**Programmable robot car for schools**

**Who and why**
- For pupils of about 8 to 14 who are starting to program. They write a program, load it, put the car on the floor and see at once what it does.

**What it does**
- Follows a dark line of 19 mm tape on a light floor.
- Notices a wall or box ahead, from 5 cm to 2 m away.
- Shows letters and arrows in colour, readable across a desk.
- Drives at 0.3 to 0.7 m/s, from fresh to nearly spent cells.
- Turns round inside a 300 mm circle, between chair legs.

**Fits with**
- Standard AA cells. One set lasts 90 minutes of stop-and-go lesson use. The teacher changes them with a screwdriver.
- The micro-USB cables that schools have.
- Our three-wire sensor leads (signal, plus, ground; 2.54 mm pitch), which pupils plug in themselves.
- Pupils' own add-on parts, bolted on at front and rear with M3 screws.

**Size and mass**
- Stores in a tray with 200 x 150 x 130 mm of room.
- 500 g at most with cells.

**Use**
- Dry classrooms, on smooth floors and tables.
- It drives into walls at full speed many times a lesson, and children hold the wheels still. Neither may damage it.

**Business**
- 2,000 a year.
- School price about 60 dollars, so parts and assembly should cost 30 dollars or less.
- Tooling: 10,000 dollars in all.
- We are a small educational electronics firm. We assemble by hand at a bench and buy in parts made outside.
- From across a room it should look like our own product, not a hobby kit.

---

**Turning between chair legs**

The 300 mm circle settles the layout first. A steered front axle is the obvious car. With an 80 mm wheelbase and the wheels at 40 degrees, it turns about a point 80/tan 40 = 95 mm to the side of the rear axle. The front corner of a body 90 mm wide, 117 mm ahead of that axle, then sweeps a circle of about 365 mm. It also needs a servo and linkage. Two driven wheels at the rear, each with its own motor, and a ball caster in front turn the car about the middle of its axle. The farthest point is the front of the side walls, √(117² + 45²) = 125 mm away, so the circle is 251 mm.

The motors are stock right-angle gearmotors with a 1:48 reduction, rated 200 rpm at 6 V. On 4.5 V that is about 150 rpm. With a 66 mm wheel the car runs at 150/60 x π x 0.066 = 0.52 m/s unloaded. The 1:120 version would give 0.21 m/s, which is too slow.

**Three cells, and where they go**

Four AA cells give 6 V, but the rangefinder module I want takes 5.5 V at most, so they would need a regulator. Two give 3 V, and the speed falls below 0.3 m/s as they run down. Three give 4.5 V and feed everything directly.

A stock holder for three cells is 58 x 48 x 16 mm. Under the deck it would open downward, which suits the teacher, but it would fill the space where the cables run between the motors, and it would need its own lead. I hang it under the main circuit board instead, with its pins soldered straight in. The board stands on 25 mm pillars, which leaves 9 mm between holder and deck for cables. The price is a slower change of cells.

**One folded channel**

A moulded body would take most of the tooling money. Flat plates are cheap, but the motors need upright faces, so brackets and more bench work come with them. A channel folded from one sheet gives a deck and two motor walls in one piece, with no tooling of its own beyond a drilling jig.

It uses about 22,000 mm² of sheet. In 2 mm aluminium that is about 120 g; in 2 mm steel it is about 350 g, and the car would pass 650 g. Steel of 1 mm would meet the mass limit, but an M3 thread would have only two turns in it. Aluminium 5052 at 2 mm gives four turns and folds at a 2 mm inside radius. Purple anodising gives it a colour of our own.

The channel is 90 mm wide. Its underside is 21 mm above the floor, the height of the stock caster, which screws to a ledge folded under the front wall. The deck is at 52 mm. The gearmotors bolt inside the walls with their cans forward. Turned the other way, each would reach 29 mm past the inside of the rear wall. The main board sits above the deck, because 80 mm of board ahead of or behind the channel would make the car about 250 mm long, too long for the tray.

The walls run on past the fold at both ends: a round ear in front and a slanted tab behind, each with 4 mm holes for pupils' M3 screws.

**Wheels are where the tooling goes**

Stock wheels are cheaper, but they are what makes a car look like a kit. At 4,000 wheels a year, two small moulds are worth having: a white ABS rim and a black TPE tyre. The tyre is moulded with a 60.4 mm bore and stretched over a 61.8 mm band, so it grips without glue. The rim's socket takes the motor shaft's two flats over 6 mm, and a small central screw holds it on.

A held motor at 4.5 V gives about 0.078 x 4.5/6 = 0.058 N m, or 1.8 N at each tread. The driven wheels carry roughly 2.5 N together, so against a wall they slip before the motors stall.

**Seeing the tape and the wall**

Three reflective detectors look down, 19.3 mm apart, about one tape width, so the line passes from one to the next as the car drifts. They need to be within a few millimetres of the floor. Their board therefore hangs on 10 mm pillars under the front ledge, with its underside at 9 mm. Two arms carry it, with an open middle for the caster.

The rangefinder is a stock ultrasonic module. Standing on the deck it would look over low boxes, so I hang it in front of the front wall with its axis 42 mm above the floor. It has four pins and our lead has three wires, so a small adapter board joins trigger and echo on one signal.

Three line signals and one rangefinder make four sensor ports. There are also two motor ports.

**The board stack**

The carrier board is 80 x 64 mm and holds the ports, two slide switches and a matrix of 5 x 5 colour lamps at 4 mm pitch, enough for plain capital letters and arrows. The lamps take 25 x 15 mA = 0.375 A at full white. The controller is a separate small board with its USB socket at the front edge, so it can be loaded with its bootloader before it is soldered to the carrier. All the boards are FR4, made in panels and populated outside. The lamps, detectors, motor drivers and USB socket aren't in the model yet. A 3 mm clear acrylic cover, laser-cut, sits 8 mm above the carrier, and the plugs pass through it.

**Order at the bench**

1. Screw the caster and the line-sensor pillars to the front ledge, then the rangefinder on its adapter to the deck.
2. Bolt in the motors. Stretch the tyres over the rims, then push on and screw the wheels.
3. Screw on the line board.
4. Build the stack separately: carrier, holder, cells, pillars, cover.
5. Fix the stack with four screws from under the deck, and plug in the six cables.

**Check against the brief**

- **Tray:** met. 172.5 x 129 mm, and about 110 mm to the top of the cable loops, in 200 x 150 x 130 mm.
- **Mass:** met by estimate, 430 g of 500 g with cells.
- **Turning:** met, 251 mm of 300 mm.
- **Speed:** to be tested on the floor. By calculation it is 0.52 m/s at 4.5 V. At 3.0 V, with the cells nearly spent at 1.0 V each, it is 0.35 m/s unloaded, which leaves an eighth for rolling drag and the drivers' voltage drop. If that is too little, the motors need a lower reduction.
- **90 minutes:** to be tested. Three cells at about 2 Wh each and 3 W give 2 hours of stop-and-go use. Driving without a break will give less.
- **Changing cells:** met with a screwdriver, but slow: six plugs, four screws, then the stack lifts off.
- **Line following:** to be tested on school floors. The gap under the detectors, 9 mm less their height, must be settled first.
- **Obstacles:** to be tested. The module is rated for 2 to 400 cm, but a wall met at a slant can send the echo away. Only the line board reaches past its cans, by 1 mm and well below them.
- **Letters and arrows:** the matrix can form them; reading them across a desk is to be tested. Blue fades as the cells run down, so the lamps need a boosted supply or the firmware must avoid blue.
- **USB and sensor leads:** leads met, with three pins at 2.54 mm pitch. USB is not shown until a micro-USB socket is drawn with room for its plug. All four ports are in use, so another sensor means unplugging one.
- **M3 add-ons:** met, front and rear, with 4 mm holes.
- **Wall hits:** to be tested. The line board touches first. At 0.52 m/s the car brings 0.06 J, the same as a 14 mm drop. A fall from a desk onto that edge will break the board's arms. The front needs a bumper ahead of the board and the cans, and the load of repeated hits must be worked out.
- **Held wheels:** to be tested. I estimate just under 1 A per motor, and the drivers are sized for 1 A. That leaves no margin, so they need a higher rating or a current limit, and the held motor's heating must be measured. The power switch is rated for only 0.5 A, so it must control a transistor that carries the current. Reversing at full speed can reset the controller, so the firmware must brake first.
- **Own look:** to be judged by buyers. The colour and the wheels serve it.
- **Cost and tooling:** not costed; quotes are needed to compare with 30 dollars a car and 10,000 dollars of tooling. Stock motors, caster, rangefinder and holder, a cover and chassis cut from sheet, and only two small moulds serve them.

design.py (build123d, millimetres) builds the pieces and their assembly, and ends with product, the parts list, where each made piece names the folder of its shop programs. Its other words: bodies: what moves as one, the first standing still; joins: how the copies of a body hold; joints: a tree, each at 0 in the pose drawn; holds_by: the pair that keeps a setting, or hand, or load; stops: copies that meet at the end of a range; rolls: how it runs on the floor; cables: drawn only; order: each copy with the way it comes from, and how far; show: about six seconds of the product at work; slack: loose by nature, but captive; along: threaded on before the wire is fixed; yearly: how many are made in a year; spec: the ratings, loads, sizes and flows of such a product.

FILE: design.py
from math import pi, radians, tan

from build123d import *

# The car heads toward -x; x = 0 is the axis of the front ears.

# Chassis
SHEET, BEND_R = 2, 2  # bend radius of one thickness
WIDTH, FRONT_X, REAR_X, BOTTOM_Z, DECK_Z = 90, 14.5, 131, 21, 52
CORNER_R = BEND_R + SHEET
DECK_X0, DECK_X1, DECK_Y = FRONT_X + CORNER_R, REAR_X - CORNER_R, WIDTH / 2 - CORNER_R  # flat of the deck
WALL_Z0, WALL_Z1 = BOTTOM_Z + CORNER_R, DECK_Z - CORNER_R  # flat of the end walls
FRONT_LEDGE, REAR_LEDGE, REAR_LEDGE_W = 15.5, 14, 36
EAR_R, EAR_BORE, EAR_PCD, SPARE_D = 12.5, 7.5, 16, 4
EAR_Z = BOTTOM_Z + EAR_R
TAB_L, TAB_H, TAB_ANGLE, TAB_PITCH = 31.5, 26, 20, 7.5
SLOT_W, M3, M3_CLEAR = 3.6, 3, 3.4
PIN_RELIEF = (5.5, 9.5)  # clears the solder pins under the rangefinder adapter
FRONT_RELIEFS, REAR_RELIEFS = [(16, 31), PIN_RELIEF], [(22.5, 32)]  # slots through the end bends, from y to y
CABLE_HOLE, CABLE_HOLE_D = (30.5, 35), 10
FRONT_SLOT_X, PORT_SLOT_Y, CROSS_SLOT_X, LONG_SLOT_Y = 22.4, 30, 71, 17.5
DECK_SLOTS = [((FRONT_SLOT_X, 16.5), (FRONT_SLOT_X, 30)), ((41.5, PORT_SLOT_Y), (50, PORT_SLOT_Y)),
              ((CROSS_SLOT_X, 14.5), (CROSS_SLOT_X, 34)), ((90, LONG_SLOT_Y), (112.5, LONG_SLOT_Y))]  # from centre to centre
WINDOW_X, WINDOW_L, WINDOW_W, DECK_HOLE, ARROW_TIP = 32.5, 17.5, 15, (40.5, 16.5), (101.5, -33)
L_SLOT_CORNER, L_SLOT_RUN, L_SLOT_DROP = (30.5, 41), 12.5, 7
SMILE_Z, SMILE_W, SMILE_RISE = 36, 44, 2

# Drive: the motor's faces are those of the standard TT gearmotor
AXLE_X, WHEEL_D, WHEEL_W, WHEEL_Y, WHEEL_TURN = 104.5, 66, 15, 64.5, 8
AXLE_Z, MOTOR_Y = WHEEL_D / 2, WIDTH / 2 - SHEET
GEARBOX_H, GEARBOX_T, GEARBOX_END, NECK_X, CAN_X = 22.3, 18.8, 11.2, -25.8, -38
BOLT_X, BOLT_PITCH, PEG_X, TAG_X, TAG_PITCH = -20.3, 17.5, -11, -49, 6
HOOK_X, HOOK_Z = -33.5, 1.5
SHAFT_D, SHAFT_FLATS, SHAFT_L, WHEEL_SCREW_D = 5.4, 3.7, 9, 2.2
RIM_D, RIM_WALL, OPENINGS, OPENING_D, OPENING_PCD, OPENING_DEPTH = 54, 2, 8, 9, 30.5, 6
LIP_W, DISH_DEPTH, HUB_D, HUB_H, MOUTH_R = 3.5, 4, 15, 3, 0.5
TYRE_WALL, SHOULDER_R, TREAD_BLOCKS, TREAD_DEPTH, CENTRE_RIB = 2.8, 3, 30, 0.8, 2.6
TYRE_BORE_R = WHEEL_D / 2 - TYRE_WALL
BAND_R = TYRE_BORE_R + 0.7  # the rim's band stretches the tyre by 2.3 %
SCREW_SEAT, SOCKET_L, SOCKET_PLAY = 10, 6, 0.1
SOCKET_FLOOR = WHEEL_Y - MOTOR_Y - SHAFT_L
LEDGE_X, CASTER_PITCH, CASTER_FLANGE, BALL_D = 24.5, 22, 2.5, 12

# Controller stack; places on a board are measured from its own origin
PCB, PITCH, PIN, PIN_HOLE, BOARD_HOLE = 1.6, 2.54, 0.64, 1, 3.2
STACK_X, STACK_L, STACK_W, STACK_R, COVER_T = 69.5, 80, 64, 6, 3
LONG_PILLAR, SHORT_PILLAR, LINE_PILLAR = 25, 8, 10
STUD, WASHER_T = 6, 0.5
CARRIER_Z = DECK_Z + LONG_PILLAR
CARRIER_TOP = CARRIER_Z + PCB
COVER_Z = CARRIER_TOP + SHORT_PILLAR
PILLARS = [(-36, -18.5), (-36, 18.5), (34, -6), (34, LONG_SLOT_Y)]
PORT_Y, HEADER_H, PLUG_H = 25.4, 2.5, 14.5
PORTS = [(-23, -PORT_Y), (-5.5, -PORT_Y), (-5.5, PORT_Y), (-23, PORT_Y)]  # A, B, C, D
MOTOR_PORTS = [(11, -PORT_Y), (11, PORT_Y)]
CONTROLLER_L, CONTROLLER_W = 26.5, 20.6
CONTROLLER_X = (CONTROLLER_L - STACK_L) / 2
CONTROLLER_PADS = [(11.5 - i * PITCH, side * CONTROLLER_W / 2) for side, count in ((-1, 7), (1, 4)) for i in range(count)]  # castellations
ANCHOR_LANDS = [(-10.5, 7), (-10.5, -7)]  # reflowed under the socket's end of the controller
MATRIX_X, LAMPS, LAMP_PITCH = 2.8, 5, 4
SWITCHES = [Pos(34.5, -17.5), Pos(23.5, 26.5) * Rot(0, 0, 90)]  # power, lamps; the knob points along local x
SWITCH_PITCH, SWITCH_THROW = 2, 2
SWITCH_LEG_PITCH, LEG_HOLE = 8.2, 1.4  # the SK12D07 frame's solder legs
NUT_PITCH, NUT_SPIGOT = 30, 4.2

# Cell holder of the BH-331P pattern for three AA cells; it hangs under the carrier, on its two nuts
HOLDER_L, HOLDER_W, HOLDER_END_H, HOLDER_SIDE_H, HOLDER_R = 58, 48, 16, 12, 7
HOLDER_PINS, HOLDER_PIN_HOLE = [(26.7, 15), (26.7, 2.2)], 1.2  # plus, minus
BAY_L, BAY_D, BAY_PITCH, HOLDER_FLOOR, RIVET_D, RIVET_H = 55, 14.6, 15, 2, 3, 0.7
CELL_D, CELL_L, CELL_Z = 14.3, 50.3, -HOLDER_FLOOR - BAY_D / 2  # IEC LR6
SUNK_HEAD_D = 6.72  # ISO 10642 M3

# Sensors
ADAPTER_FRONT, ADAPTER_REAR, ADAPTER_W, ADAPTER_TAIL_W = -10, 25.5, 47.5, 23.5
ADAPTER_SCREWS = [(21.5, -5), (21.5, 5)]
SONAR_X, SONAR_W, SONAR_H, SONAR_PIN_X, CAN_D, CAN_L, CAN_PITCH = 0, 45, 20, 4.3, 16, 13, 25.6  # HC-SR04 pattern
ANGLED_AT, ANGLED_TAIL, LATCH_Y = (13.5, -5), 2.5, 3.3
LATCH_BASE, LATCH_PLUG_L = 2.5, 12.5
LINE_FRONT, LINE_BACK, LINE_W, CHANNEL_PITCH = -14, 12.5, 65, 19.3
LINE_T, LINE_ARM_Y, LINE_ARM_W = 2, 20.5, 10  # two arms reach under the ledge
LINE_FLARE, LINE_REAR = (18.5, 22), 30  # they widen to the board's edge at their screws
LINE_SCREWS = [(LEDGE_X, -LINE_ARM_Y), (LEDGE_X, LINE_ARM_Y)]
LINE_PORTS = [(-1.5, -28), (7.5, 0), (-1.5, 28)]
LINE_TOP = BOTTOM_Z - LINE_PILLAR
WIRE_D = 1.6

BASE = (Align.CENTER, Align.CENTER, Align.MIN)
HANG = (Align.CENTER, Align.CENTER, Align.MAX)


def both(*points):
    return [(x, side * y) for x, y in points for side in (-1, 1)]


def row(count, pitch=PITCH):
    return [(i - (count - 1) / 2) * pitch for i in range(count)]


def pin_holes(places, pins):
    return [(x + step, y) for x, y in places for step in row(pins)]


def switch_holes(switch, count, pitch):
    return [tuple((switch * Pos(0, y)).position)[:2] for y in row(count, pitch)]


SWITCH_PINS = [switch_holes(switch, 3, SWITCH_PITCH) for switch in SWITCHES]
SWITCH_LEGS = [switch_holes(switch, 2, SWITCH_LEG_PITCH) for switch in SWITCHES]
HOLDER_NUTS = both((0, NUT_PITCH / 2))
SONAR_PINS = [(SONAR_PIN_X, y) for y in row(4)]
ANGLED_PINS = pin_holes([(ANGLED_AT[0], ANGLED_AT[1] - ANGLED_TAIL)], 3)

# Holes at (x, y) in the deck and the ledge, at (y, z) in the front wall
DECK_HOLES = both((30, 12), (52, 11), (59.5, 25.5), (77.5, 20.5))
FRONT_HOLES = [(-25, 31), (25, 31)]  # two thicknesses clear of the bend
DECK_DRILLED = {CABLE_HOLE_D: both(CABLE_HOLE), 6: both((123, 13)), M3: both((125, 20.5))}  # beside a bend, so drilled after bending
LEDGE_TAPPED = both((LEDGE_X, CASTER_PITCH / 2)) + LINE_SCREWS


def deck_cutouts():
    with BuildSketch() as cuts:
        for start, end in DECK_SLOTS:
            SlotCenterPoint((Vector(start) + Vector(end)) / 2, end, SLOT_W)
        with Locations(DECK_HOLE):
            Circle(SPARE_D / 2)
        mirror(about=Plane.XZ)
        with Locations(*DECK_HOLES):
            Circle(M3 / 2)
        with Locations((WINDOW_X, 0)):  # window with a keyhole notch
            RectangleRounded(WINDOW_L, WINDOW_W, 2, align=(Align.MIN, Align.CENTER))
            SlotOverall(6.5, SLOT_W)
        with Locations(*[(STACK_X + x, y) for x, y in PILLARS[:3]]):  # the fourth pillar stands on a long slot
            Circle(M3_CLEAR / 2)
        with Locations(ARROW_TIP):
            Polygon((0, 0), (4, -2.2), (4, -1.2), (14, -1.2), (14, 1.2), (4, 1.2), (4, 2.2), align=None)
    return cuts.sketch


def side_wall():
    """A side wall with its ear and tab, in (x, z)."""
    slope, tab_end = tan(radians(TAB_ANGLE)), DECK_X1 + TAB_L

    def on_tab(column, rise):
        run = TAB_L - 4 - column * TAB_PITCH
        return DECK_X1 + run, BOTTOM_Z + TAB_H / 2 + run * slope + rise

    with BuildSketch() as wall:
        Polygon((0, BOTTOM_Z), (DECK_X1, BOTTOM_Z), (tab_end, BOTTOM_Z + TAB_L * slope), (tab_end, BOTTOM_Z + TAB_H + TAB_L * slope),
                (DECK_X1, BOTTOM_Z + TAB_H), (DECK_X1, WALL_Z1), (DECK_X0, WALL_Z1), (DECK_X0, EAR_Z + EAR_R), (0, EAR_Z + EAR_R), align=None)
        fillet(wall.vertices().group_by(Axis.X)[-1], 3.5)
        fillet(wall.vertices().sort_by_distance((DECK_X0, EAR_Z + EAR_R))[0], 1)
        with Locations((0, EAR_Z)):
            Circle(EAR_R)
            Circle(EAR_BORE / 2, mode=Mode.SUBTRACT)
            with PolarLocations(EAR_PCD / 2, 8):
                Circle(SPARE_D / 2, mode=Mode.SUBTRACT)
        with Locations(*[on_tab(column, rise) for column in range(3) for rise in (-TAB_PITCH, TAB_PITCH)]):
            Circle(SPARE_D / 2, mode=Mode.SUBTRACT)
        SlotCenterPoint(on_tab(1.5, 0), on_tab(0, 0), SPARE_D, mode=Mode.SUBTRACT)
        with Locations(L_SLOT_CORNER):
            SlotCenterPoint((L_SLOT_RUN / 2, 0), (0, 0), SLOT_W, mode=Mode.SUBTRACT)
            SlotCenterPoint((0, -L_SLOT_DROP / 2), (0, 0), SLOT_W, mode=Mode.SUBTRACT)
        with Locations((AXLE_X, AXLE_Z)):
            Circle(4, mode=Mode.SUBTRACT)  # shaft
            with Locations((PEG_X, 0)):
                Circle(2.3, mode=Mode.SUBTRACT)  # locating peg
            with Locations(*both((BOLT_X, BOLT_PITCH / 2))):
                Circle(M3_CLEAR / 2, mode=Mode.SUBTRACT)
            with Locations((HOOK_X, HOOK_Z)):  # clears the motor's strap hook
                SlotOverall(7.5, 4.8, mode=Mode.SUBTRACT)
    return wall.sketch


def front_cutouts():
    """The curved slot and the holes of the front wall, in (y, z)."""
    with BuildSketch() as cuts:
        with BuildLine():
            arc = SagittaArc(*[(y, SMILE_Z + SMILE_RISE) for y in row(2, SMILE_W)], -SMILE_RISE)
        SlotArc(arc, SHEET)
        with Locations(*FRONT_HOLES):
            Circle(SPARE_D / 2)
    return cuts.sketch


def make_chassis():
    with BuildPart() as chassis:
        with BuildSketch(Plane.XZ):  # deck, end walls and ledges
            with Locations(((FRONT_X + REAR_X) / 2, (BOTTOM_Z + DECK_Z) / 2)):
                outside = RectangleRounded(REAR_X - FRONT_X, DECK_Z - BOTTOM_Z, CORNER_R)
            offset(outside, -SHEET, mode=Mode.SUBTRACT)
            with Locations((FRONT_X + FRONT_LEDGE, BOTTOM_Z)):
                Rectangle(REAR_X - REAR_LEDGE - FRONT_X - FRONT_LEDGE, SHEET, align=Align.MIN, mode=Mode.SUBTRACT)
        extrude(amount=DECK_Y, both=True)
        with BuildSketch(Plane.YZ.offset(REAR_X)):  # the rear wall tapers to its ledge
            Polygon((REAR_LEDGE_W / 2, 0), (DECK_Y, 0), (DECK_Y, WALL_Z1), (REAR_LEDGE_W / 2, WALL_Z0), align=None)
            mirror(about=Plane.YZ)
        extrude(amount=REAR_LEDGE, dir=(-1, 0, 0), mode=Mode.SUBTRACT)
        with BuildSketch(Plane.YZ.offset(DECK_X0)):  # side bends
            with Locations((DECK_Y, WALL_Z1)):
                Circle(CORNER_R)
                Circle(BEND_R, mode=Mode.SUBTRACT)
                Rectangle(CORNER_R, CORNER_R, align=Align.MIN, mode=Mode.INTERSECT)
            mirror(about=Plane.YZ)
        extrude(amount=DECK_X1 - DECK_X0, dir=(1, 0, 0))
        with BuildSketch(Plane.XZ.offset(WIDTH / 2), Plane.XZ.offset(-MOTOR_Y)):
            add(side_wall())
        extrude(amount=SHEET, dir=(0, 1, 0))
        with BuildSketch(Plane.XY.offset(DECK_Z)):
            add(deck_cutouts())
            for d, places in [*DECK_DRILLED.items(), (M3, ADAPTER_SCREWS)]:
                with Locations(*places):
                    Circle(d / 2)
            for x, reliefs in ((FRONT_X + CORNER_R / 2, FRONT_RELIEFS), (REAR_X - CORNER_R / 2, REAR_RELIEFS)):
                for y0, y1 in reliefs:
                    with Locations(*both((x, (y0 + y1) / 2))):
                        Rectangle(CORNER_R, y1 - y0)
        extrude(amount=CORNER_R, dir=(0, 0, -1), mode=Mode.SUBTRACT)
        with BuildSketch(Plane.YZ.offset(FRONT_X)):
            add(front_cutouts())
        extrude(amount=SHEET, dir=(1, 0, 0), mode=Mode.SUBTRACT)
        with Locations(*[(x, y, BOTTOM_Z + SHEET) for x, y in LEDGE_TAPPED]):
            Hole(M3 / 2, SHEET)
    return chassis.part


def flatted(play=0):
    """Section of the TT motor's shaft: 5.4 round, 3.7 across two flats."""
    with BuildSketch() as section:
        Circle((SHAFT_D + play) / 2)
        Rectangle(2 * SHAFT_D, SHAFT_FLATS + play, mode=Mode.INTERSECT)
    return section.sketch


def make_rim():
    """The outer face is z = 0: a lip round a dished disc, with a raised hub that is cored from behind."""
    lip_r, dish_r, hub_r, boss_r, draft = RIM_D / 2, RIM_D / 2 - LIP_W, HUB_D / 2, 4.5, 0.1
    hub_top, back, band_end, hub_end = DISH_DEPTH - HUB_H, DISH_DEPTH + RIM_WALL, WHEEL_W - TYRE_WALL, SOCKET_FLOOR + SOCKET_L
    flange_back, rib_root = TYRE_WALL + RIM_WALL, hub_top + RIM_WALL
    with BuildPart() as rim:
        with BuildSketch(Plane.XZ) as section:  # the dish is cut after the ribs
            hollow = [(BAND_R - RIM_WALL, flange_back), (lip_r - 0.6, flange_back), (lip_r - 1.2, rib_root + draft), (dish_r + 1.1, rib_root + draft),
                      (dish_r + 0.4, back), (hub_r - 1.2, back), (hub_r - 1.6, rib_root + draft), (boss_r, rib_root + draft)]
            Polygon((0, hub_top), (hub_r + 1, hub_top), (hub_r + 1, 0), (lip_r, 0), (lip_r, TYRE_WALL), (BAND_R, TYRE_WALL), (BAND_R - draft, band_end),
                    (BAND_R - RIM_WALL + draft, band_end), *hollow, (boss_r - 2 * draft, hub_end), (0, hub_end), align=None)
            fillet([section.vertices().sort_by_distance(corner)[0] for corner in hollow], 0.5)
            fillet(section.vertices().sort_by_distance((lip_r, 0))[0], 0.8)
            fillet(section.vertices().sort_by_distance((BAND_R, band_end))[0], 1.2)  # lead-in for the tyre
        revolve(axis=Axis.Z)
        with BuildSketch(Plane.XY.offset(rib_root)):  # ribs from hub to band
            with PolarLocations((BAND_R + 2) / 2, OPENINGS, 180 / OPENINGS):
                Rectangle(BAND_R - 4, 1.2)
        extrude(amount=DISH_DEPTH + OPENING_DEPTH - rib_root - 1, taper=0.8)
        with BuildSketch(Plane.XZ) as dish:
            steps = [(hub_r, hub_top), (hub_r + 0.5, DISH_DEPTH), (dish_r - 1, DISH_DEPTH), (dish_r, 0)]
            Polygon((0, -1), (0, SCREW_SEAT), (2.3, SCREW_SEAT), (2.3 + draft, hub_top), *steps, (lip_r, 0), (lip_r, -1), align=None)
            fillet([dish.vertices().sort_by_distance(corner)[0] for corner in steps], 1)
        revolve(axis=Axis.Z, mode=Mode.SUBTRACT)
        with Locations((0, 0, DISH_DEPTH)), PolarLocations(OPENING_PCD / 2, OPENINGS):
            with Locations((0, 0, 1)):
                Cone(OPENING_D / 2 + 1.5, OPENING_D / 2 + 1.5 - draft, OPENING_DEPTH - 1, align=BASE)
            Cone(OPENING_D / 2, OPENING_D / 2 + draft, OPENING_DEPTH, align=BASE, mode=Mode.SUBTRACT)
        fillet(rim.faces().filter_by(Plane.XY).filter_by_position(Axis.Z, DISH_DEPTH - draft, DISH_DEPTH + draft).edges()
               .filter_by(lambda edge: edge.radius < OPENING_D / 2 + draft), MOUTH_R)
        with BuildSketch(Plane.XY.offset(SOCKET_FLOOR)):  # socket for the TT motor's shaft
            add(flatted(SOCKET_PLAY))
        extrude(amount=SOCKET_L, taper=-0.6, mode=Mode.SUBTRACT)
        Hole(WHEEL_SCREW_D / 2 + 0.1)
    return rim.part


def make_tyre():
    r, half, bead_r = WHEEL_D / 2, WHEEL_W / 2, RIM_D / 2
    with BuildPart() as grooves:  # one pitch of one shoulder
        with BuildSketch(Plane.YZ.offset(r - 4)):
            with Locations((-2.8, CENTRE_RIB / 2)):
                Rectangle(1, half, align=Align.MIN)
            Polygon((-0.6, 3), (3, 3), (3, 3.8), (0.2, 3.8), (0.2, half), (-0.6, half), align=None)
            with Locations((1.3, 5.2)):
                Rectangle(1.7, half, align=Align.MIN)
        extrude(amount=5)
        with BuildSketch(Plane.XZ):  # the groove's floor follows the shoulder
            Polygon((0, 0), (r - TREAD_DEPTH, 0), (r - TREAD_DEPTH, half - SHOULDER_R), (r - SHOULDER_R - 0.2, half), (0, half), align=None)
        revolve(axis=Axis.Z, mode=Mode.SUBTRACT)
    with BuildPart() as tyre:
        with BuildSketch(Plane.XZ) as section:
            with Locations((bead_r, 0)):
                Rectangle(r - bead_r, WHEEL_W, align=(Align.MIN, Align.CENTER))
                fillet(section.vertices().group_by(Axis.X)[-1], SHOULDER_R)
                Rectangle(2 * (TYRE_BORE_R - bead_r), WHEEL_W - 2 * TYRE_WALL, mode=Mode.SUBTRACT)  # takes the rim's band
            with Locations(*both((r, CENTRE_RIB / 2))):
                Rectangle(2 * TREAD_DEPTH - 0.4, 0.8, mode=Mode.SUBTRACT)
        revolve(axis=Axis.Z)
        with PolarLocations(0, TREAD_BLOCKS), Locations(Rot(0, 0, 0), Rot(180, 0, 0)):
            add(grooves.part, mode=Mode.SUBTRACT)
    return tyre.part


def make_cover():
    with BuildPart() as cover:
        with BuildSketch():
            RectangleRounded(STACK_L, STACK_W, STACK_R)
            with Locations(*PILLARS):
                Circle(M3_CLEAR / 2, mode=Mode.SUBTRACT)
            for places, pins in ((PORTS, 3), (MOTOR_PORTS, 2)):
                with Locations(*places):
                    RectangleRounded(pins * PITCH + 2.5, 5, 0.5, mode=Mode.SUBTRACT)
        extrude(amount=COVER_T)
    return cover.part


def bare_board(outline, holes, thickness=PCB):
    with BuildPart() as board:
        with BuildSketch():
            add(outline)
            for d, places in holes.items():
                with Locations(*places):
                    Circle(d / 2, mode=Mode.SUBTRACT)
        extrude(amount=thickness)
    return board.part


def rounded_outline(half, radius):
    """An outline from its corners on the -y side, front to rear."""
    with BuildSketch() as outline:
        Polygon(*half, *[(x, -y) for x, y in reversed(half)], align=None)
        fillet(outline.vertices(), radius)
    return outline.sketch


def make_carrier_board():
    return bare_board(RectangleRounded(STACK_L, STACK_W, STACK_R), {
        BOARD_HOLE: PILLARS, NUT_SPIGOT + 0.2: HOLDER_NUTS, HOLDER_PIN_HOLE: HOLDER_PINS, LEG_HOLE: sum(SWITCH_LEGS, []),
        PIN_HOLE: pin_holes(PORTS, 3) + pin_holes(MOTOR_PORTS, 2) + sum(SWITCH_PINS, [])})


def make_controller_board(castellations=CONTROLLER_PADS):
    return bare_board(RectangleRounded(CONTROLLER_L, CONTROLLER_W, 0.5), {PIN_HOLE: castellations} if castellations else {})


def make_adapter_board():
    front, tail = -ADAPTER_W / 2, -ADAPTER_TAIL_W / 2
    outline = rounded_outline([(ADAPTER_FRONT, front), (0, front), (19, tail), (ADAPTER_REAR, tail)], 3)
    return bare_board(outline, {BOARD_HOLE: ADAPTER_SCREWS, PIN_HOLE: SONAR_PINS + ANGLED_PINS})


def make_line_board():
    side, (outer, inner) = -LINE_W / 2, [y - LINE_ARM_Y for y in row(2, LINE_ARM_W)]
    outline = rounded_outline([(LINE_FRONT, side), (LINE_BACK, side), (LINE_BACK, outer), (LINE_FLARE[0], outer), (LINE_FLARE[1], side),
                               (LINE_REAR, side), (LINE_REAR, inner), (LINE_BACK, inner)], 2)
    return bare_board(outline, {BOARD_HOLE: LINE_SCREWS, PIN_HOLE: pin_holes(LINE_PORTS, 3)}, LINE_T)

# Bought units, outside only

def make_gearbox():
    # The shaft's axis is z, the mounting face z = 0
    with BuildPart() as gearbox:
        with BuildSketch() as plan:
            with Locations((NECK_X, 0)):
                Rectangle(GEARBOX_END - NECK_X, GEARBOX_H, align=(Align.MIN, Align.CENTER))
            fillet(plan.vertices().group_by(Axis.X)[-1], 4)
        extrude(amount=GEARBOX_T)
        with BuildSketch(Plane.YZ.offset(CAN_X)), Locations((0, GEARBOX_T / 2)):
            RectangleRounded(GEARBOX_H, 17.5, 5)
        extrude(amount=NECK_X - CAN_X)
        with Locations((GEARBOX_END + 2.5, 0, GEARBOX_T / 2)):
            Box(5, 5, 2.6)
        with Locations((HOOK_X, 0, 0.5)):
            Box(4, 1.6, 1.4)
        with Locations((PEG_X, 0)):
            Cylinder(2, 1.8, align=HANG)
        with Locations(*both((BOLT_X, BOLT_PITCH / 2))):
            Hole(BOARD_HOLE / 2)
        Hole(SHAFT_D / 2 + 0.05, GEARBOX_T - 2)
    return gearbox.part


def make_motor_can():
    with BuildPart() as can:
        with BuildSketch(Plane.YZ.offset(CAN_X)), Locations((0, GEARBOX_T / 2)):
            Circle(10)
            Rectangle(20, 15, mode=Mode.INTERSECT)
        extrude(amount=-13)
        with Locations((CAN_X - 14, 0, GEARBOX_T / 2)):
            Cylinder(5, 3.6, rotation=(0, 90, 0))
        with Locations(*[(TAG_X, y, GEARBOX_T - 1) for y in row(2, TAG_PITCH)]):  # solder tags
            Box(2, 0.5, 2)
    return can.part


def make_motor_shaft():
    with BuildPart() as shaft:
        Cylinder(SHAFT_D / 2, GEARBOX_T - 2, align=BASE)
        with BuildSketch():
            add(flatted())
            Circle(0.9, mode=Mode.SUBTRACT)
        extrude(amount=-SHAFT_L)
    return shaft.part


def make_caster_holder():
    # Hangs from its flange at z = 0
    with BuildPart() as holder:
        with BuildSketch():
            SlotCenterToCenter(CASTER_PITCH, 8, rotation=90)
            Circle(7.5)
            with Locations(*both((0, CASTER_PITCH / 2))):
                Circle(M3_CLEAR / 2, mode=Mode.SUBTRACT)
        extrude(amount=-CASTER_FLANGE)
        Cylinder(7.5, BOTTOM_Z - 3, align=HANG)
        with Locations((0, 0, BALL_D / 2 - BOTTOM_Z)):
            Sphere(BALL_D / 2 + 0.05, mode=Mode.SUBTRACT)
    return holder.part


def make_caster_ball():
    with BuildPart() as ball:
        Sphere(BALL_D / 2)
    return ball.part


def make_sonar_board():
    """Its front face is x = 0, its upper edge z = 0."""
    with BuildPart() as board:
        Box(PCB, SONAR_W, SONAR_H, align=(Align.MIN, Align.CENTER, Align.MAX))
        with Locations(*[Pos(0, y, -SONAR_H / 2 + z) * Rot(0, 90, 0) for y, z in both((-20.5, 8), (20.5, 8))]):
            Hole(0.9)
    return board.part


def make_sonar_pins():
    with BuildPart() as pins:
        with Locations((PCB, 0, -2)):
            Box(1.5, 4 * PITCH, PITCH, align=(Align.MIN, Align.CENTER, Align.CENTER))
            with Locations(*[(SONAR_PIN_X - PCB, y, 0) for y in row(4)]):
                Box(2, PIN, PIN, align=(Align.MAX, Align.CENTER, Align.MIN))
                Box(PIN, PIN, 2 + PCB + 0.6, align=BASE)
    return pins.part


def make_transducer():
    with BuildPart() as can:
        Cylinder(CAN_D / 2, CAN_L, align=BASE)
        fillet(can.edges().sort_by(Axis.Z)[-1], 0.6)
        with Locations((0, 0, CAN_L)):
            Hole(6.3, 1)
    return can.part


def make_mesh():
    with BuildPart() as mesh:
        Cylinder(6.3, 0.5, align=BASE)
        with Locations((0, 0, 0.5)):
            with GridLocations(1, 1, 12, 1):
                Box(0.4, 13, 0.4, mode=Mode.SUBTRACT)
            with GridLocations(1, 1, 1, 12):
                Box(13, 0.4, 0.4, mode=Mode.SUBTRACT)
    return mesh.part


def make_holder():
    """Its back lies on z = 0, the underside of the carrier; the bays' lips reach past the cells' middle."""
    with BuildPart() as holder:
        Box(HOLDER_L, HOLDER_W, HOLDER_END_H, align=HANG)
        fillet(holder.edges().filter_by(Axis.X).group_by(Axis.Z)[0], HOLDER_R)
        with BuildSketch(Plane.YZ):  # bays
            with Locations(*[(y, CELL_Z) for y in row(3, BAY_PITCH)]):
                Circle(BAY_D / 2)
            with Locations((0, -HOLDER_SIDE_H)):
                Rectangle(HOLDER_W, HOLDER_END_H, align=(Align.CENTER, Align.MAX))
        extrude(amount=BAY_L / 2, both=True, mode=Mode.SUBTRACT)
        with Locations(*[Pos(0, y, CELL_Z) * Rot(0, 90, 0) for y in row(3, BAY_PITCH)]):
            Hole(RIVET_D / 2)
        with Locations(*[Pos(x, y, -HOLDER_FLOOR) * Rot(180, 0, 0) for x, y in HOLDER_NUTS]):
            CounterSinkHole(BOARD_HOLE / 2, SUNK_HEAD_D / 2, HOLDER_FLOOR, 90)
        with Locations(*HOLDER_PINS):
            Hole(HOLDER_PIN_HOLE / 2 - 0.1, HOLDER_FLOOR - 0.5)
    return holder.part


def make_holder_pin():
    # The holder's own straps lead from the cells' contacts to its two pins
    with BuildPart() as pin:
        with Locations((0, 0, 0.5 - HOLDER_FLOOR)):
            Cylinder(HOLDER_PIN_HOLE / 2 - 0.1, HOLDER_FLOOR + PCB, align=BASE)
    return pin.part


def make_contact(spring=False):
    """Riveted through the holder's end wall: a stud, or a conical coil that is 9 long when free and drawn as its envelope."""
    wall = (HOLDER_L - BAY_L) / 2
    with BuildPart() as contact:
        if spring:
            Cone(4.5, 2.5, BAY_L - CELL_L - RIVET_H, align=BASE)
        else:
            Cylinder(3, RIVET_H, align=BASE)
        Cylinder(RIVET_D / 2, wall, align=HANG)
        with Locations((0, 0, -wall)):
            Cylinder(RIVET_D / 2 + 0.75, 0.3, align=HANG)
    return contact.part


def make_cell():
    with BuildPart() as cell:
        Cylinder(CELL_D / 2, CELL_L - 1.2, align=BASE)
        chamfer(cell.edges().filter_by(GeomType.CIRCLE), 0.4)
        Cylinder(2.55, CELL_L, align=BASE)
    return cell.part


def make_solder_nut():
    with BuildPart() as nut:
        Cylinder(2.8, 3, align=BASE)
        Cylinder(NUT_SPIGOT / 2, 1.4, align=HANG)
        Hole(M3 / 2)
    return nut.part


def make_switch():
    with BuildPart() as switch:
        Box(4.4, 8.6, 4.6, align=BASE)
        with Locations((1.2, 0, 2.3)):
            Box(2, 2 + SWITCH_THROW, 2, mode=Mode.SUBTRACT)
        with Locations((-2.2, 0, 4.6)):  # notch and detent dimple in the case's back
            Box(1.4, 1.4, 0.6, align=HANG, mode=Mode.SUBTRACT)
            Cylinder(0.5, 3, align=HANG, mode=Mode.SUBTRACT)
        with GridLocations(1, SWITCH_PITCH, 1, 3):
            Box(0.5, 0.5, PCB + 1, align=HANG)
        with GridLocations(1, SWITCH_LEG_PITCH, 1, 2):
            Box(1.1, 0.4, PCB + 1, align=HANG)
    return switch.part


def make_switch_knob():
    with BuildPart() as knob:
        with Locations((3.2, 0, 2.3)):
            Box(6, 2, 1.9)
    return knob.part


def make_header(pins):
    """Pin header, 2.54 pitch."""
    with BuildPart() as header:
        Box(pins * PITCH, PITCH, HEADER_H, align=BASE)
        with Locations((0, 0, -3)), GridLocations(PITCH, 1, pins, 1):
            Box(PIN, PIN, 11.5, align=BASE)
    return header.part


def make_plug(pins, thickness=PITCH, length=PLUG_H):
    """Crimp housing for a 2.54 pitch header; the wires enter at the top."""
    with BuildPart() as plug:
        Box(pins * PITCH + 0.2, thickness, length, align=BASE)
        with GridLocations(PITCH, 1, pins, 1):
            Box(PIN - 0.04, PIN - 0.04, 7, align=BASE, mode=Mode.SUBTRACT)  # sprung contacts
            with Locations((0, 0, length)):
                Box(1.9, 1.9, 2, align=HANG, mode=Mode.SUBTRACT)
            with Locations((0, -thickness / 2, 4)):  # windows for the contacts' barbs
                Box(1, 1, 3, mode=Mode.SUBTRACT)
    return plug.part


def make_latch_header(angled=False):
    """KF2510 header with its friction wall on +y."""
    with BuildPart() as header:
        with Locations((0, LATCH_Y)):
            Box(3 * PITCH + 0.2, 5.7, LATCH_BASE, align=(Align.CENTER, Align.MAX, Align.MIN))
            Box(2.4 * PITCH, 0.9, 11, align=(Align.CENTER, Align.MAX, Align.MIN))
        with Locations((0, 0, -ANGLED_TAIL)), GridLocations(PITCH, 1, 3, 1):
            Box(PIN, PIN, 11.5, align=BASE)
            if angled:
                with Locations((0, -PIN / 2)):
                    Box(PIN, LATCH_Y + PCB + 1.2, PIN, align=(Align.CENTER, Align.MIN, Align.CENTER))
    return header.part


def make_pillar(length, flats, stud=0):
    """M3 hexagon pillar: tapped at both ends, or with a stud below."""
    with BuildPart() as pillar:
        with BuildSketch():
            RegularPolygon(flats / 2, 6, major_radius=False)
        extrude(amount=length)
        with Locations((0, 0, length)):
            Hole(M3 / 2, min(length - 2, 8))
        if stud:
            Cylinder(M3 / 2, stud, align=HANG)
        else:
            Hole(M3 / 2, 8)
    return pillar.part


def make_pan_screw(length, d=M3, head_d=5.6, head_h=2.4):
    with BuildPart() as screw:
        Cylinder(head_d / 2, head_h, align=BASE)
        fillet(screw.edges().sort_by(Axis.Z)[-1], head_h / 2)
        Cylinder(d / 2, length, align=HANG)
        with Locations((0, 0, head_h)), PolarLocations(0, 2, angular_range=180):
            Box(d, d / 4, head_h, mode=Mode.SUBTRACT)
    return screw.part


def make_sunk_screw(length):
    with BuildPart() as screw:
        Cone(M3 / 2, SUNK_HEAD_D / 2, (SUNK_HEAD_D - M3) / 2, align=HANG)
        Cylinder(M3 / 2, length, align=HANG)
        with BuildSketch():
            RegularPolygon(1, 6, major_radius=False)
        extrude(amount=-1.1, mode=Mode.SUBTRACT)
    return screw.part


def make_nut():
    with BuildPart() as nut:
        with BuildSketch():
            RegularPolygon(2.75, 6, major_radius=False)
        extrude(amount=2.4)
        Hole(M3 / 2)
    return nut.part


def make_wave_washer():
    with BuildPart() as washer:
        Cylinder(3.5, WASHER_T, align=BASE)
        Hole(1.6)
    return washer.part


# Places

SIDES, FLIP = (-1, 1), Rot(180, 0, 0)


def on_axle(side, y):
    """Local z points in toward the car's middle."""
    return Pos(AXLE_X, side * y, AXLE_Z) * Rot(side * 90, 0, 0)


def on_stack(places, z):
    return [Pos(STACK_X + x, y, z) for x, y in places]


motors = [on_axle(side, MOTOR_Y) for side in SIDES]
wheels = [on_axle(side, WHEEL_Y) * Rot(0, 0, -WHEEL_TURN) for side in SIDES]
bolts = [motor * Pos(x, y) for motor in motors for x, y in both((BOLT_X, BOLT_PITCH / 2))]
under_carrier = Pos(STACK_X, 0, CARRIER_Z)
bays = [under_carrier * Pos(0, y, CELL_Z) * Rot(0, way * 90, 0) * Pos(0, 0, -BAY_L / 2)  # from the minus end; the holder links them in series
        for y, way in zip(row(3, BAY_PITCH), (1, -1, 1))]
switches = [Pos(STACK_X, 0, CARRIER_TOP) * switch for switch in SWITCHES]
sonar_at = Pos(SONAR_X, 0, DECK_Z)
cans = [sonar_at * Pos(0, y, -SONAR_H / 2) * Rot(0, -90, 0) for y in row(2, CAN_PITCH)]
line_headers = [Pos(x, y, LINE_TOP) * Rot(0, 0, 180) for x, y in LINE_PORTS]
angled_header = Pos(*ANGLED_AT, DECK_Z + PCB + LATCH_Y) * Rot(-90, 0, 0)
sensor_plugs = [header * Pos(0, 0, LATCH_BASE) for header in line_headers + [angled_header]]
port_plugs = on_stack(PORTS, CARRIER_TOP + HEADER_H)
motor_plugs = on_stack(MOTOR_PORTS, CARRIER_TOP + HEADER_H)

if __name__ == "__main__":
    rim, tyre, gearbox, can, shaft = make_rim(), make_tyre(), make_gearbox(), make_motor_can(), make_motor_shaft()
    screw, bolt, wheel_screw = make_pan_screw(8), make_pan_screw(25), make_pan_screw(9.5, WHEEL_SCREW_D, 4.2, 1.8)
    short_screw, washer = make_pan_screw(6), make_wave_washer()
    assembly = Compound(children=[
        Pos() * make_chassis(),  # Chassis-1
        *[at * gearbox for at in motors],  # Gearbox
        *[at * can for at in motors],  # Motor can
        *[at * Rot(0, 0, -WHEEL_TURN) * shaft for at in motors],  # Motor shaft
        *[at * Pos(0, 0, -SHEET) * FLIP * bolt for at in bolts],  # Motor bolt
        *[at * Pos(0, 0, GEARBOX_T) * washer for at in bolts],  # Motor washer
        *[at * Pos(0, 0, GEARBOX_T + WASHER_T) * make_nut() for at in bolts],  # Motor nut
        *[at * rim for at in wheels],  # Rim
        *[at * Pos(0, 0, WHEEL_W / 2) * tyre for at in wheels],  # Tyre
        *[at * Pos(0, 0, SCREW_SEAT) * FLIP * wheel_screw for at in wheels],  # Wheel screw
        Pos(LEDGE_X, 0, BOTTOM_Z) * make_caster_holder(),  # Caster holder-1
        Pos(LEDGE_X, 0, BALL_D / 2) * make_caster_ball(),  # Caster ball-1
        *[Pos(LEDGE_X, y, BOTTOM_Z - CASTER_FLANGE) * FLIP * short_screw for y in row(2, CASTER_PITCH)],  # Caster screw
        *[Pos(x, y, BOTTOM_Z) * FLIP * make_pillar(LINE_PILLAR, 5, STUD) for x, y in LINE_SCREWS],  # Line pillar
        Pos(0, 0, LINE_TOP - LINE_T) * make_line_board(),  # Line board-1
        *[Pos(x, y, LINE_TOP - LINE_T) * FLIP * washer for x, y in LINE_SCREWS],  # Line washer
        *[Pos(x, y, LINE_TOP - LINE_T - WASHER_T) * FLIP * screw for x, y in LINE_SCREWS],  # Line screw
        *[at * make_latch_header() for at in line_headers],  # Line header
        Pos(0, 0, DECK_Z) * make_adapter_board(),  # Adapter board-1
        *[Pos(x, y, DECK_Z + PCB) * short_screw for x, y in ADAPTER_SCREWS],  # Adapter screw
        angled_header * make_latch_header(angled=True),  # Angled header-1
        sonar_at * make_sonar_board(),  # Sonar board-1
        sonar_at * make_sonar_pins(),  # Sonar pins-1
        *[at * make_transducer() for at in cans],  # Transducer
        *[at * Pos(0, 0, CAN_L - 1) * make_mesh() for at in cans],  # Transducer mesh
        *[at * make_pillar(LONG_PILLAR, 5.5) for at in on_stack(PILLARS, DECK_Z)],  # Long pillar
        *[at * FLIP * washer for at in on_stack(PILLARS, DECK_Z - SHEET)],  # Deck washer
        *[at * FLIP * screw for at in on_stack(PILLARS, DECK_Z - SHEET - WASHER_T)],  # Deck screw
        under_carrier * make_carrier_board(),  # Carrier board-1
        Pos(STACK_X + CONTROLLER_X, 0, CARRIER_TOP) * make_controller_board(),  # Controller board-1
        *[at * make_switch() for at in switches],  # Switch
        *[at * Pos(0, -SWITCH_THROW / 2) * make_switch_knob() for at in switches],  # Switch knob
        *[at * make_header(3) for at in on_stack(PORTS, CARRIER_TOP)],  # Port header
        *[at * make_header(2) for at in on_stack(MOTOR_PORTS, CARRIER_TOP)],  # Motor header
        *[at * make_solder_nut() for at in on_stack(HOLDER_NUTS, CARRIER_TOP)],  # Solder nut
        under_carrier * make_holder(),  # Holder-1
        *[at * make_holder_pin() for at in on_stack(HOLDER_PINS, CARRIER_Z)],  # Holder pin
        *[at * make_contact(spring=True) for at in bays],  # Contact spring
        *[at * Pos(0, 0, BAY_L) * FLIP * make_contact() for at in bays],  # Contact stud
        *[at * FLIP * make_sunk_screw(6) for at in on_stack(HOLDER_NUTS, CARRIER_Z - HOLDER_FLOOR)],  # Holder screw
        *[at * Pos(0, 0, BAY_L - RIVET_H - CELL_L) * make_cell() for at in bays],  # Cell
        *[at * make_pillar(SHORT_PILLAR, 5, STUD) for at in on_stack(PILLARS, CARRIER_TOP)],  # Short pillar
        Pos(STACK_X, 0, COVER_Z) * make_cover(),  # Cover-1
        *[at * screw for at in on_stack(PILLARS, COVER_Z + COVER_T)],  # Cover screw
        *[at * make_plug(3) for at in port_plugs],  # Port plug
        *[at * make_plug(2) for at in motor_plugs],  # Motor plug
        *[at * make_plug(3, 4.8, LATCH_PLUG_L) for at in sensor_plugs],  # Sensor plug
    ])


# Cables

def straight(mouth, way):
    """A wire leaves (1) or enters (-1) its plug along the plug's axis."""
    return [((mouth * Pos(0, 0, z)).position, mouth.z_axis.direction * way) for z in (0, 2.5)[::way]]


def cable(colours, starts, route, ends, lay):
    """Wires from the places starts to the places ends, twisted round the route once in each lay."""
    line = Spline(*route)
    steps, across, wires = round(line.length / 5), Vector(1, 0, 0), [[] for _ in colours]
    radius = WIRE_D * (0.58 if len(colours) == 3 else 0.5)
    for i in range(steps + 1):
        centre, ahead = line @ (i / steps), line % (i / steps)
        across = (across - ahead * across.dot(ahead)).normalized()
        for k, wire in enumerate(wires):
            out = across.rotate(Axis((0, 0, 0), ahead), 360 * (line.length * i / steps / lay + (k + 1.5) / len(colours)))
            wire.append((centre + out * radius, ahead + ahead.cross(out) * (2 * pi * radius / lay)))
    return [{"d": WIRE_D, "finish": f"{colour} plastic", "through": [["frame", point, way.normalized()] for point, way in
             [*straight(start, 1), *wire, *straight(end, -1)]]}
            for colour, start, wire, end in zip(colours, starts, wires, ends)]


def mouths(plug, pins, length):
    return [plug * Pos(x, 0, length - 2) for x in row(pins)]


SENSOR_ROUTES = [  # from ports A to D
    [(45.5, -27, 100), (43.5, -33, 100.5), (42.5, -36.5, 93), (42.5, -36, 82), (41, -33.5, 70), (42.5, -30, 57), (42.5, -30, 50), (40, -31, 44.5),
     (34, -34, 44), (31, -35.5, 49), (28, -35.5, 55), (18, -33, 55), (8, -31, 49.5), (1.5, -29, 41), (-1.5, -28, 31)],
    [(63, -27, 100), (60, -33, 100.5), (58, -36.5, 93), (58.5, -35.5, 82), (64, -29, 68), (CROSS_SLOT_X - 0.5, -20.5, 57), (CROSS_SLOT_X, -19.5, 53), (CROSS_SLOT_X, -19, 49),
     (65, -14, 45), (45, -12, 44), (29, -22, 43), (FRONT_SLOT_X, -22, 47), (FRONT_SLOT_X, -22, 53), (17, -26, 56.5), (11, -31, 52), (10, -34, 43),
     (10, -32, 31), (7, -23, 20), (3, -14, 18), (4, -8, 24), (6.5, -3.5, 29)],
    [(67, 25.5, 100), (74, 28, 101.5), (81, 32, 99.5), (87, 37, 88), (85, 37, 73), (74, 24, 60), (CROSS_SLOT_X, 19, 55), (CROSS_SLOT_X, 18, 49),
     (64, 11, 44), (48, 10, 42), (31, 24, 42), (FRONT_SLOT_X, 28, 47), (FRONT_SLOT_X, 28, 52.5), (19, 24, 56.5), (14.5, 17, 57)],
    [(45.5, 25.5, 101), (44, 27.5, 107), (43, 33, 108.5), (43.5, 38, 100), (43, 38, 88), (43, 35, 72), (44, 30, 57), (44, 30, 50), (41, 31, 44.5),
     (35, 33, 44), (31.5, 34, 49), (28.5, 34, 55), (20.5, 33, 56.5), (10.5, 31, 56.5), (3, 29, 51), (-1, 28.5, 40), (-1.5, 28, 31)]]
MOTOR_ROUTES = [
    [(83.5, -24.5, 99), (90, -20.5, 100.5), (99, -14.5, 99.5), (108, -8, 95.5), (113, -4, 87), (113, -8, 72), (106, -15, 59), (97, -LONG_SLOT_Y, 57.5),
     (92.5, -LONG_SLOT_Y, 53), (91.5, -LONG_SLOT_Y, 48), (82, -15, 41), (64, -15, 35), (57, -18, 33)],
    [(84, 25.3, 99.3), (96, 24, 102.5), (104, 23, 102.5), (110.5, 23, 95), (112.5, 23.5, 85), (112, 25, 70), (104, 25, 59), (96, 20, 57),
     (92.5, LONG_SLOT_Y, 53), (91.5, LONG_SLOT_Y, 48), (82, 15, 41), (64, 15, 35), (57, 18, 33)]]
cables = []
for port, route, sensor in zip(port_plugs, SENSOR_ROUTES, [sensor_plugs[i] for i in (0, 1, 3, 2)]):
    cables += cable(("#e8b010", "#d41e28", "black"), mouths(port, 3, PLUG_H), route, mouths(sensor, 3, LATCH_PLUG_L), 28)
for port, route, motor, side in zip(motor_plugs, MOTOR_ROUTES, motors, SIDES):  # the motors face opposite ways, so one side's leads are crossed
    cables += cable(("#d41e28", "black"), mouths(port, 2, PLUG_H), route, [motor * Pos(TAG_X, side * y, GEARBOX_T) for y in row(2, TAG_PITCH)], 150)


def copies(name, count):
    return [f"{name}-{i + 1}" for i in range(count)]


def put(names, way, travel=15):
    return {"put": names, "from": way, "travel": travel}


def bought(name, finish, material, **more):
    return {"bought": name, "finish": finish, "material": material, **more}


def pillar(name, length, stud=0):
    threads = [{"male": False, "d": M3, "pitch": 0.5, "from": [0, 0, length], "to": [0, 0, max(2, length - 8)]},
               {"male": bool(stud), "d": M3, "pitch": 0.5, "from": [0, 0, 0], "to": [0, 0, -stud or 8]}]
    return bought(name, "nickel", "brass", threads=threads)


UP, DOWN, KNOBS = [0, 0, 1], [0, 0, -1], ["switch", "lamp switch"]
GEARMOTOR, CASTER = "TT gearmotor 1:48, 3 to 6 V, 150 mA, single shaft, with leads", "ball caster, 12 mm ball, 21 mm high, holes 22 mm apart"
SONAR, SWITCH = "ultrasonic rangefinder module HC-SR04, 3 to 5.5 V version, 15 mA", "slide switch SK12D07, 30 V 0.5 A"
HOLDER = "holder BH-331P for 3 x AA in series, 4.5 V, with solder pins"

product = {
    "name": "Classroom robot car",
    "yearly": 2000,
    "pieces": {
        "Chassis": {"folder": "chassis", "material": "aluminium 5052-H32", "finish": "#7d2f91 anodised aluminium"},
        "Rim": {"folder": "rim", "material": "ABS", "finish": "white plastic"},
        "Tyre": {"folder": "tyre", "material": "TPE", "finish": "black rubber"},
        "Cover": {"folder": "cover", "material": "acrylic", "finish": "clear"},
        "Carrier board": {"folder": "carrier_board", "material": "FR4", "finish": "black plastic"},
        "Controller board": {"folder": "controller_board", "material": "FR4", "finish": "white plastic"},
        "Adapter board": {"folder": "adapter_board", "material": "FR4", "finish": "black plastic"},
        "Line board": {"folder": "line_board", "material": "FR4", "finish": "black plastic"},
        "Gearbox": bought(GEARMOTOR, "yellow plastic", "ABS", grams=13),
        "Motor can": bought(GEARMOTOR, "zinc steel", "steel", grams=16),
        "Motor shaft": bought(GEARMOTOR, "white plastic", "acetal (POM)", grams=1),
        "Caster holder": bought(CASTER, "white plastic", "acetal (POM)"),
        "Caster ball": bought(CASTER, "chrome", "steel"),
        "Sonar board": bought(SONAR, "#1f5f96 paint", "FR4", grams=4),
        "Sonar pins": bought(SONAR, "tin", "brass", grams=0.3),
        "Transducer": bought(SONAR, "aluminium", "aluminium", grams=2),
        "Transducer mesh": bought(SONAR, "black paint", "aluminium", grams=0.1),
        "Holder": bought(HOLDER, "black plastic", "PP"),
        **{name: bought(HOLDER, "nickel", "steel") for name in ("Holder pin", "Contact stud")},
        "Contact spring": bought(HOLDER, "nickel", "steel", grams=0.3),
        "Cell": {"bought": "CELL AA", "grams": 23},
        "Switch": bought(SWITCH, "nickel", "steel", grams=0.5),
        "Switch knob": bought(SWITCH, "black plastic", "PA6"),
        "Port header": bought("pin header 1 x 3, 2.54 mm", "black plastic", "PBT"),
        "Motor header": bought("pin header 1 x 2, 2.54 mm", "black plastic", "PBT"),
        "Line header": bought("KF2510 header, 3 pins, upright", "#e9e4d6 plastic", "PA6"),
        "Angled header": bought("KF2510 header, 3 pins, right-angle", "#e6d9b4 plastic", "PA6"),
        "Port plug": bought("crimp plug 1 x 3, 2.54 mm", "black plastic", "PBT"),
        "Motor plug": bought("crimp plug 1 x 2, 2.54 mm", "black plastic", "PBT"),

        "Sensor plug": bought("KF2510 crimp plug, 3 pins", "white plastic", "PA6"),
        "Long pillar": pillar("hexagon pillar M3 x 25, female-female", LONG_PILLAR),
        "Short pillar": pillar("hexagon pillar M3 x 8, male-female", SHORT_PILLAR, STUD),
        "Line pillar": pillar("hexagon pillar M3 x 10, male-female", LINE_PILLAR, STUD),
        "Solder nut": bought("solder nut M3 x 3", "tin", "steel", threads=[{"male": False, "d": M3, "pitch": 0.5, "from": [0, 0, 3], "to": [0, 0, -1.4]}]),
        "Motor bolt": {"bought": "ISO7045 M3x25"},
        "Motor nut": {"bought": "ISO4032 M3"},
        "Holder screw": {"bought": "ISO10642 M3x6"},
        "Wheel screw": {"bought": "TAPPING 2.2x9.5"},
        **{f"{name} screw": {"bought": "ISO7045 M3x6"} for name in ("Caster", "Adapter")},
        **{f"{name} screw": {"bought": "ISO7045 M3x8"} for name in ("Line", "Deck", "Cover")},
        **{f"{name} washer": {"bought": "DIN137 M3"} for name in ("Motor", "Line", "Deck")},
    },
    "bodies": {"frame": ["Chassis-1"], "left wheel": ["Motor shaft-1", "Rim-1", "Tyre-1", "Wheel screw-1"],
               "right wheel": ["Motor shaft-2", "Rim-2", "Tyre-2", "Wheel screw-2"], "ball": ["Caster ball-1"],
               **{f"{name} knob": [f"Switch knob-{i}"] for i, name in enumerate(KNOBS, 1)}},
    "joins": [
        *[[f"Tyre-{i}", f"Rim-{i}", "snap"] for i in (1, 2)],  # stretched over the rim's band, and driven by that grip
        *[[name, "Carrier board-1", "solder"] for name in ["Controller board-1", *copies("Holder pin", 2), *copies("Switch", 2),
                                                           *copies("Port header", 4), *copies("Motor header", 2), *copies("Solder nut", 2)]],
        *[[name, "Line board-1", "solder"] for name in copies("Line header", 3)],
        *[[name, "Adapter board-1", "solder"] for name in ("Angled header-1", "Sonar pins-1")],
        ["Sonar board-1", "Adapter board-1", "glue"],  # an epoxy fillet behind the edge keeps knocks off the four pins
        *[[plug, header, "press"] for plug, header in zip(  # sprung contacts grip the pins, and pull off by hand
            copies("Port plug", 4) + copies("Motor plug", 2) + copies("Sensor plug", 4),
            copies("Port header", 4) + copies("Motor header", 2) + copies("Line header", 3) + ["Angled header-1"])],
        *[[name, "Holder-1", "snap"] for name in copies("Cell", 3)],  # past the bays' lips, and pressed endwise by the coils
    ],
    "joints": [
        {"name": "left wheel", "type": "hinge", "on": "frame", "moves": "left wheel", "at": motors[0].position, "axis": [0, 1, 0]},
        {"name": "right wheel", "type": "hinge", "on": "frame", "moves": "right wheel", "at": motors[1].position, "axis": [0, 1, 0]},
        {"name": "caster", "type": "ball", "on": "frame", "moves": "ball", "at": [LEDGE_X, 0, BALL_D / 2], "axis": [0, 1, 0], "slack": True},
        *[{"name": name, "type": "slide", "on": "frame", "moves": f"{name} knob", "at": at.position, "axis": at.y_axis.direction,
           "range": [0, SWITCH_THROW], "holds_by": [f"Switch knob-{i}", f"Switch-{i}"]}  # on at 0; the switch's own detent holds it
          for i, (name, at) in enumerate(zip(KNOBS, switches), 1)],
    ],
    "stops": [{"joint": name, "at": at, "between": [f"Switch knob-{i}", f"Switch-{i}"]} for i, name in enumerate(KNOBS, 1) for at in (0, SWITCH_THROW)],
    "rolls": {"along": [-1, 0, 0], "wheels": [["left wheel", "Tyre-1"], ["right wheel", "Tyre-2"], ["caster.turn", "Caster ball-1"]]},
    "cables": cables,
    "order": [
        {"put": ["Chassis-1"]},
        put(["Caster holder-1", "Caster ball-1"], DOWN),
        put(copies("Caster screw", 2), DOWN, 25),
        put(copies("Line pillar", 2), DOWN),
        {"group": "rangefinder", "steps": [
            {"put": ["Adapter board-1"]}, put(["Angled header-1"], UP),
            put(["Sonar board-1", "Sonar pins-1", *copies("Transducer", 2), *copies("Transducer mesh", 2)], DOWN)]},
        put(["@rangefinder"], UP, 30),
        put(copies("Adapter screw", 2), UP),
        put(["Sensor plug-4"], [0, 1, 0]),
        *[step for i, side in zip((1, 2), SIDES) for step in (
            {"put": [f"Gearbox-{i}", f"Motor can-{i}", f"Motor shaft-{i}"], "path": [[0, -10 * side, 0], [0, 0, -40]]},
            put([f"Motor bolt-{2 * i - 1}", f"Motor bolt-{2 * i}"], [0, side, 0], 30),
            *[put([f"Motor {name}-{2 * i - 1}", f"Motor {name}-{2 * i}"], [0, -side, 0], 8) for name in ("washer", "nut")],
            {"group": f"wheel {i}", "steps": [{"put": [f"Rim-{i}"]}, put([f"Tyre-{i}"], [0, -side, 0], 25)]},
            put([f"@wheel {i}"], [0, side, 0], 25),
            put([f"Wheel screw-{i}"], [0, side, 0], 25))],
        {"group": "line sensor", "steps": [{"put": ["Line board-1"]}, put(copies("Line header", 3), UP), put(copies("Sensor plug", 3), UP)]},
        put(["@line sensor"], DOWN, 30),
        put(copies("Line washer", 2), DOWN),
        put(copies("Line screw", 2), DOWN),
        {"group": "controller", "steps": [
            {"put": ["Carrier board-1"]},
            put(["Controller board-1", *copies("Solder nut", 2)], UP),  # reflowed with the carrier's own parts
            put([*copies("Switch", 2), *copies("Switch knob", 2), *copies("Port header", 4), *copies("Motor header", 2)], UP),
            put(["Holder-1", *copies("Holder pin", 2), *copies("Contact spring", 3), *copies("Contact stud", 3)], DOWN),
            put(copies("Holder screw", 2), DOWN, 25), put(copies("Cell", 3), DOWN, 25),
            put(copies("Long pillar", 4), DOWN), put(copies("Short pillar", 4), UP), put(["Cover-1"], UP), put(copies("Cover screw", 4), UP)]},
        put(["@controller"], UP, 30),
        put(copies("Deck washer", 4), DOWN, 50),
        put(copies("Deck screw", 4), DOWN, 50),
        put(copies("Port plug", 4) + copies("Motor plug", 2), UP),
    ],
    "show": [{"move": {name: SWITCH_THROW for name in KNOBS}, "seconds": 0.5}, {"move": {name: 0 for name in KNOBS}, "seconds": 0.5},
             {"light": True, "seconds": 0.8}, {"move": {"roll": 200}, "seconds": 2.2}, {"move": {"roll": 0}, "seconds": 2}],
    "spec": {"size": [172, 129, None], "grams": 430, "volts": 4.5, "watts": 3, "run_hours": 2,  # 7 W with both motors held and all lamps white
             "loads": [{"joint": f"{side} wheel", "newton_metres": 0.078} for side in ("left", "right")]},
}
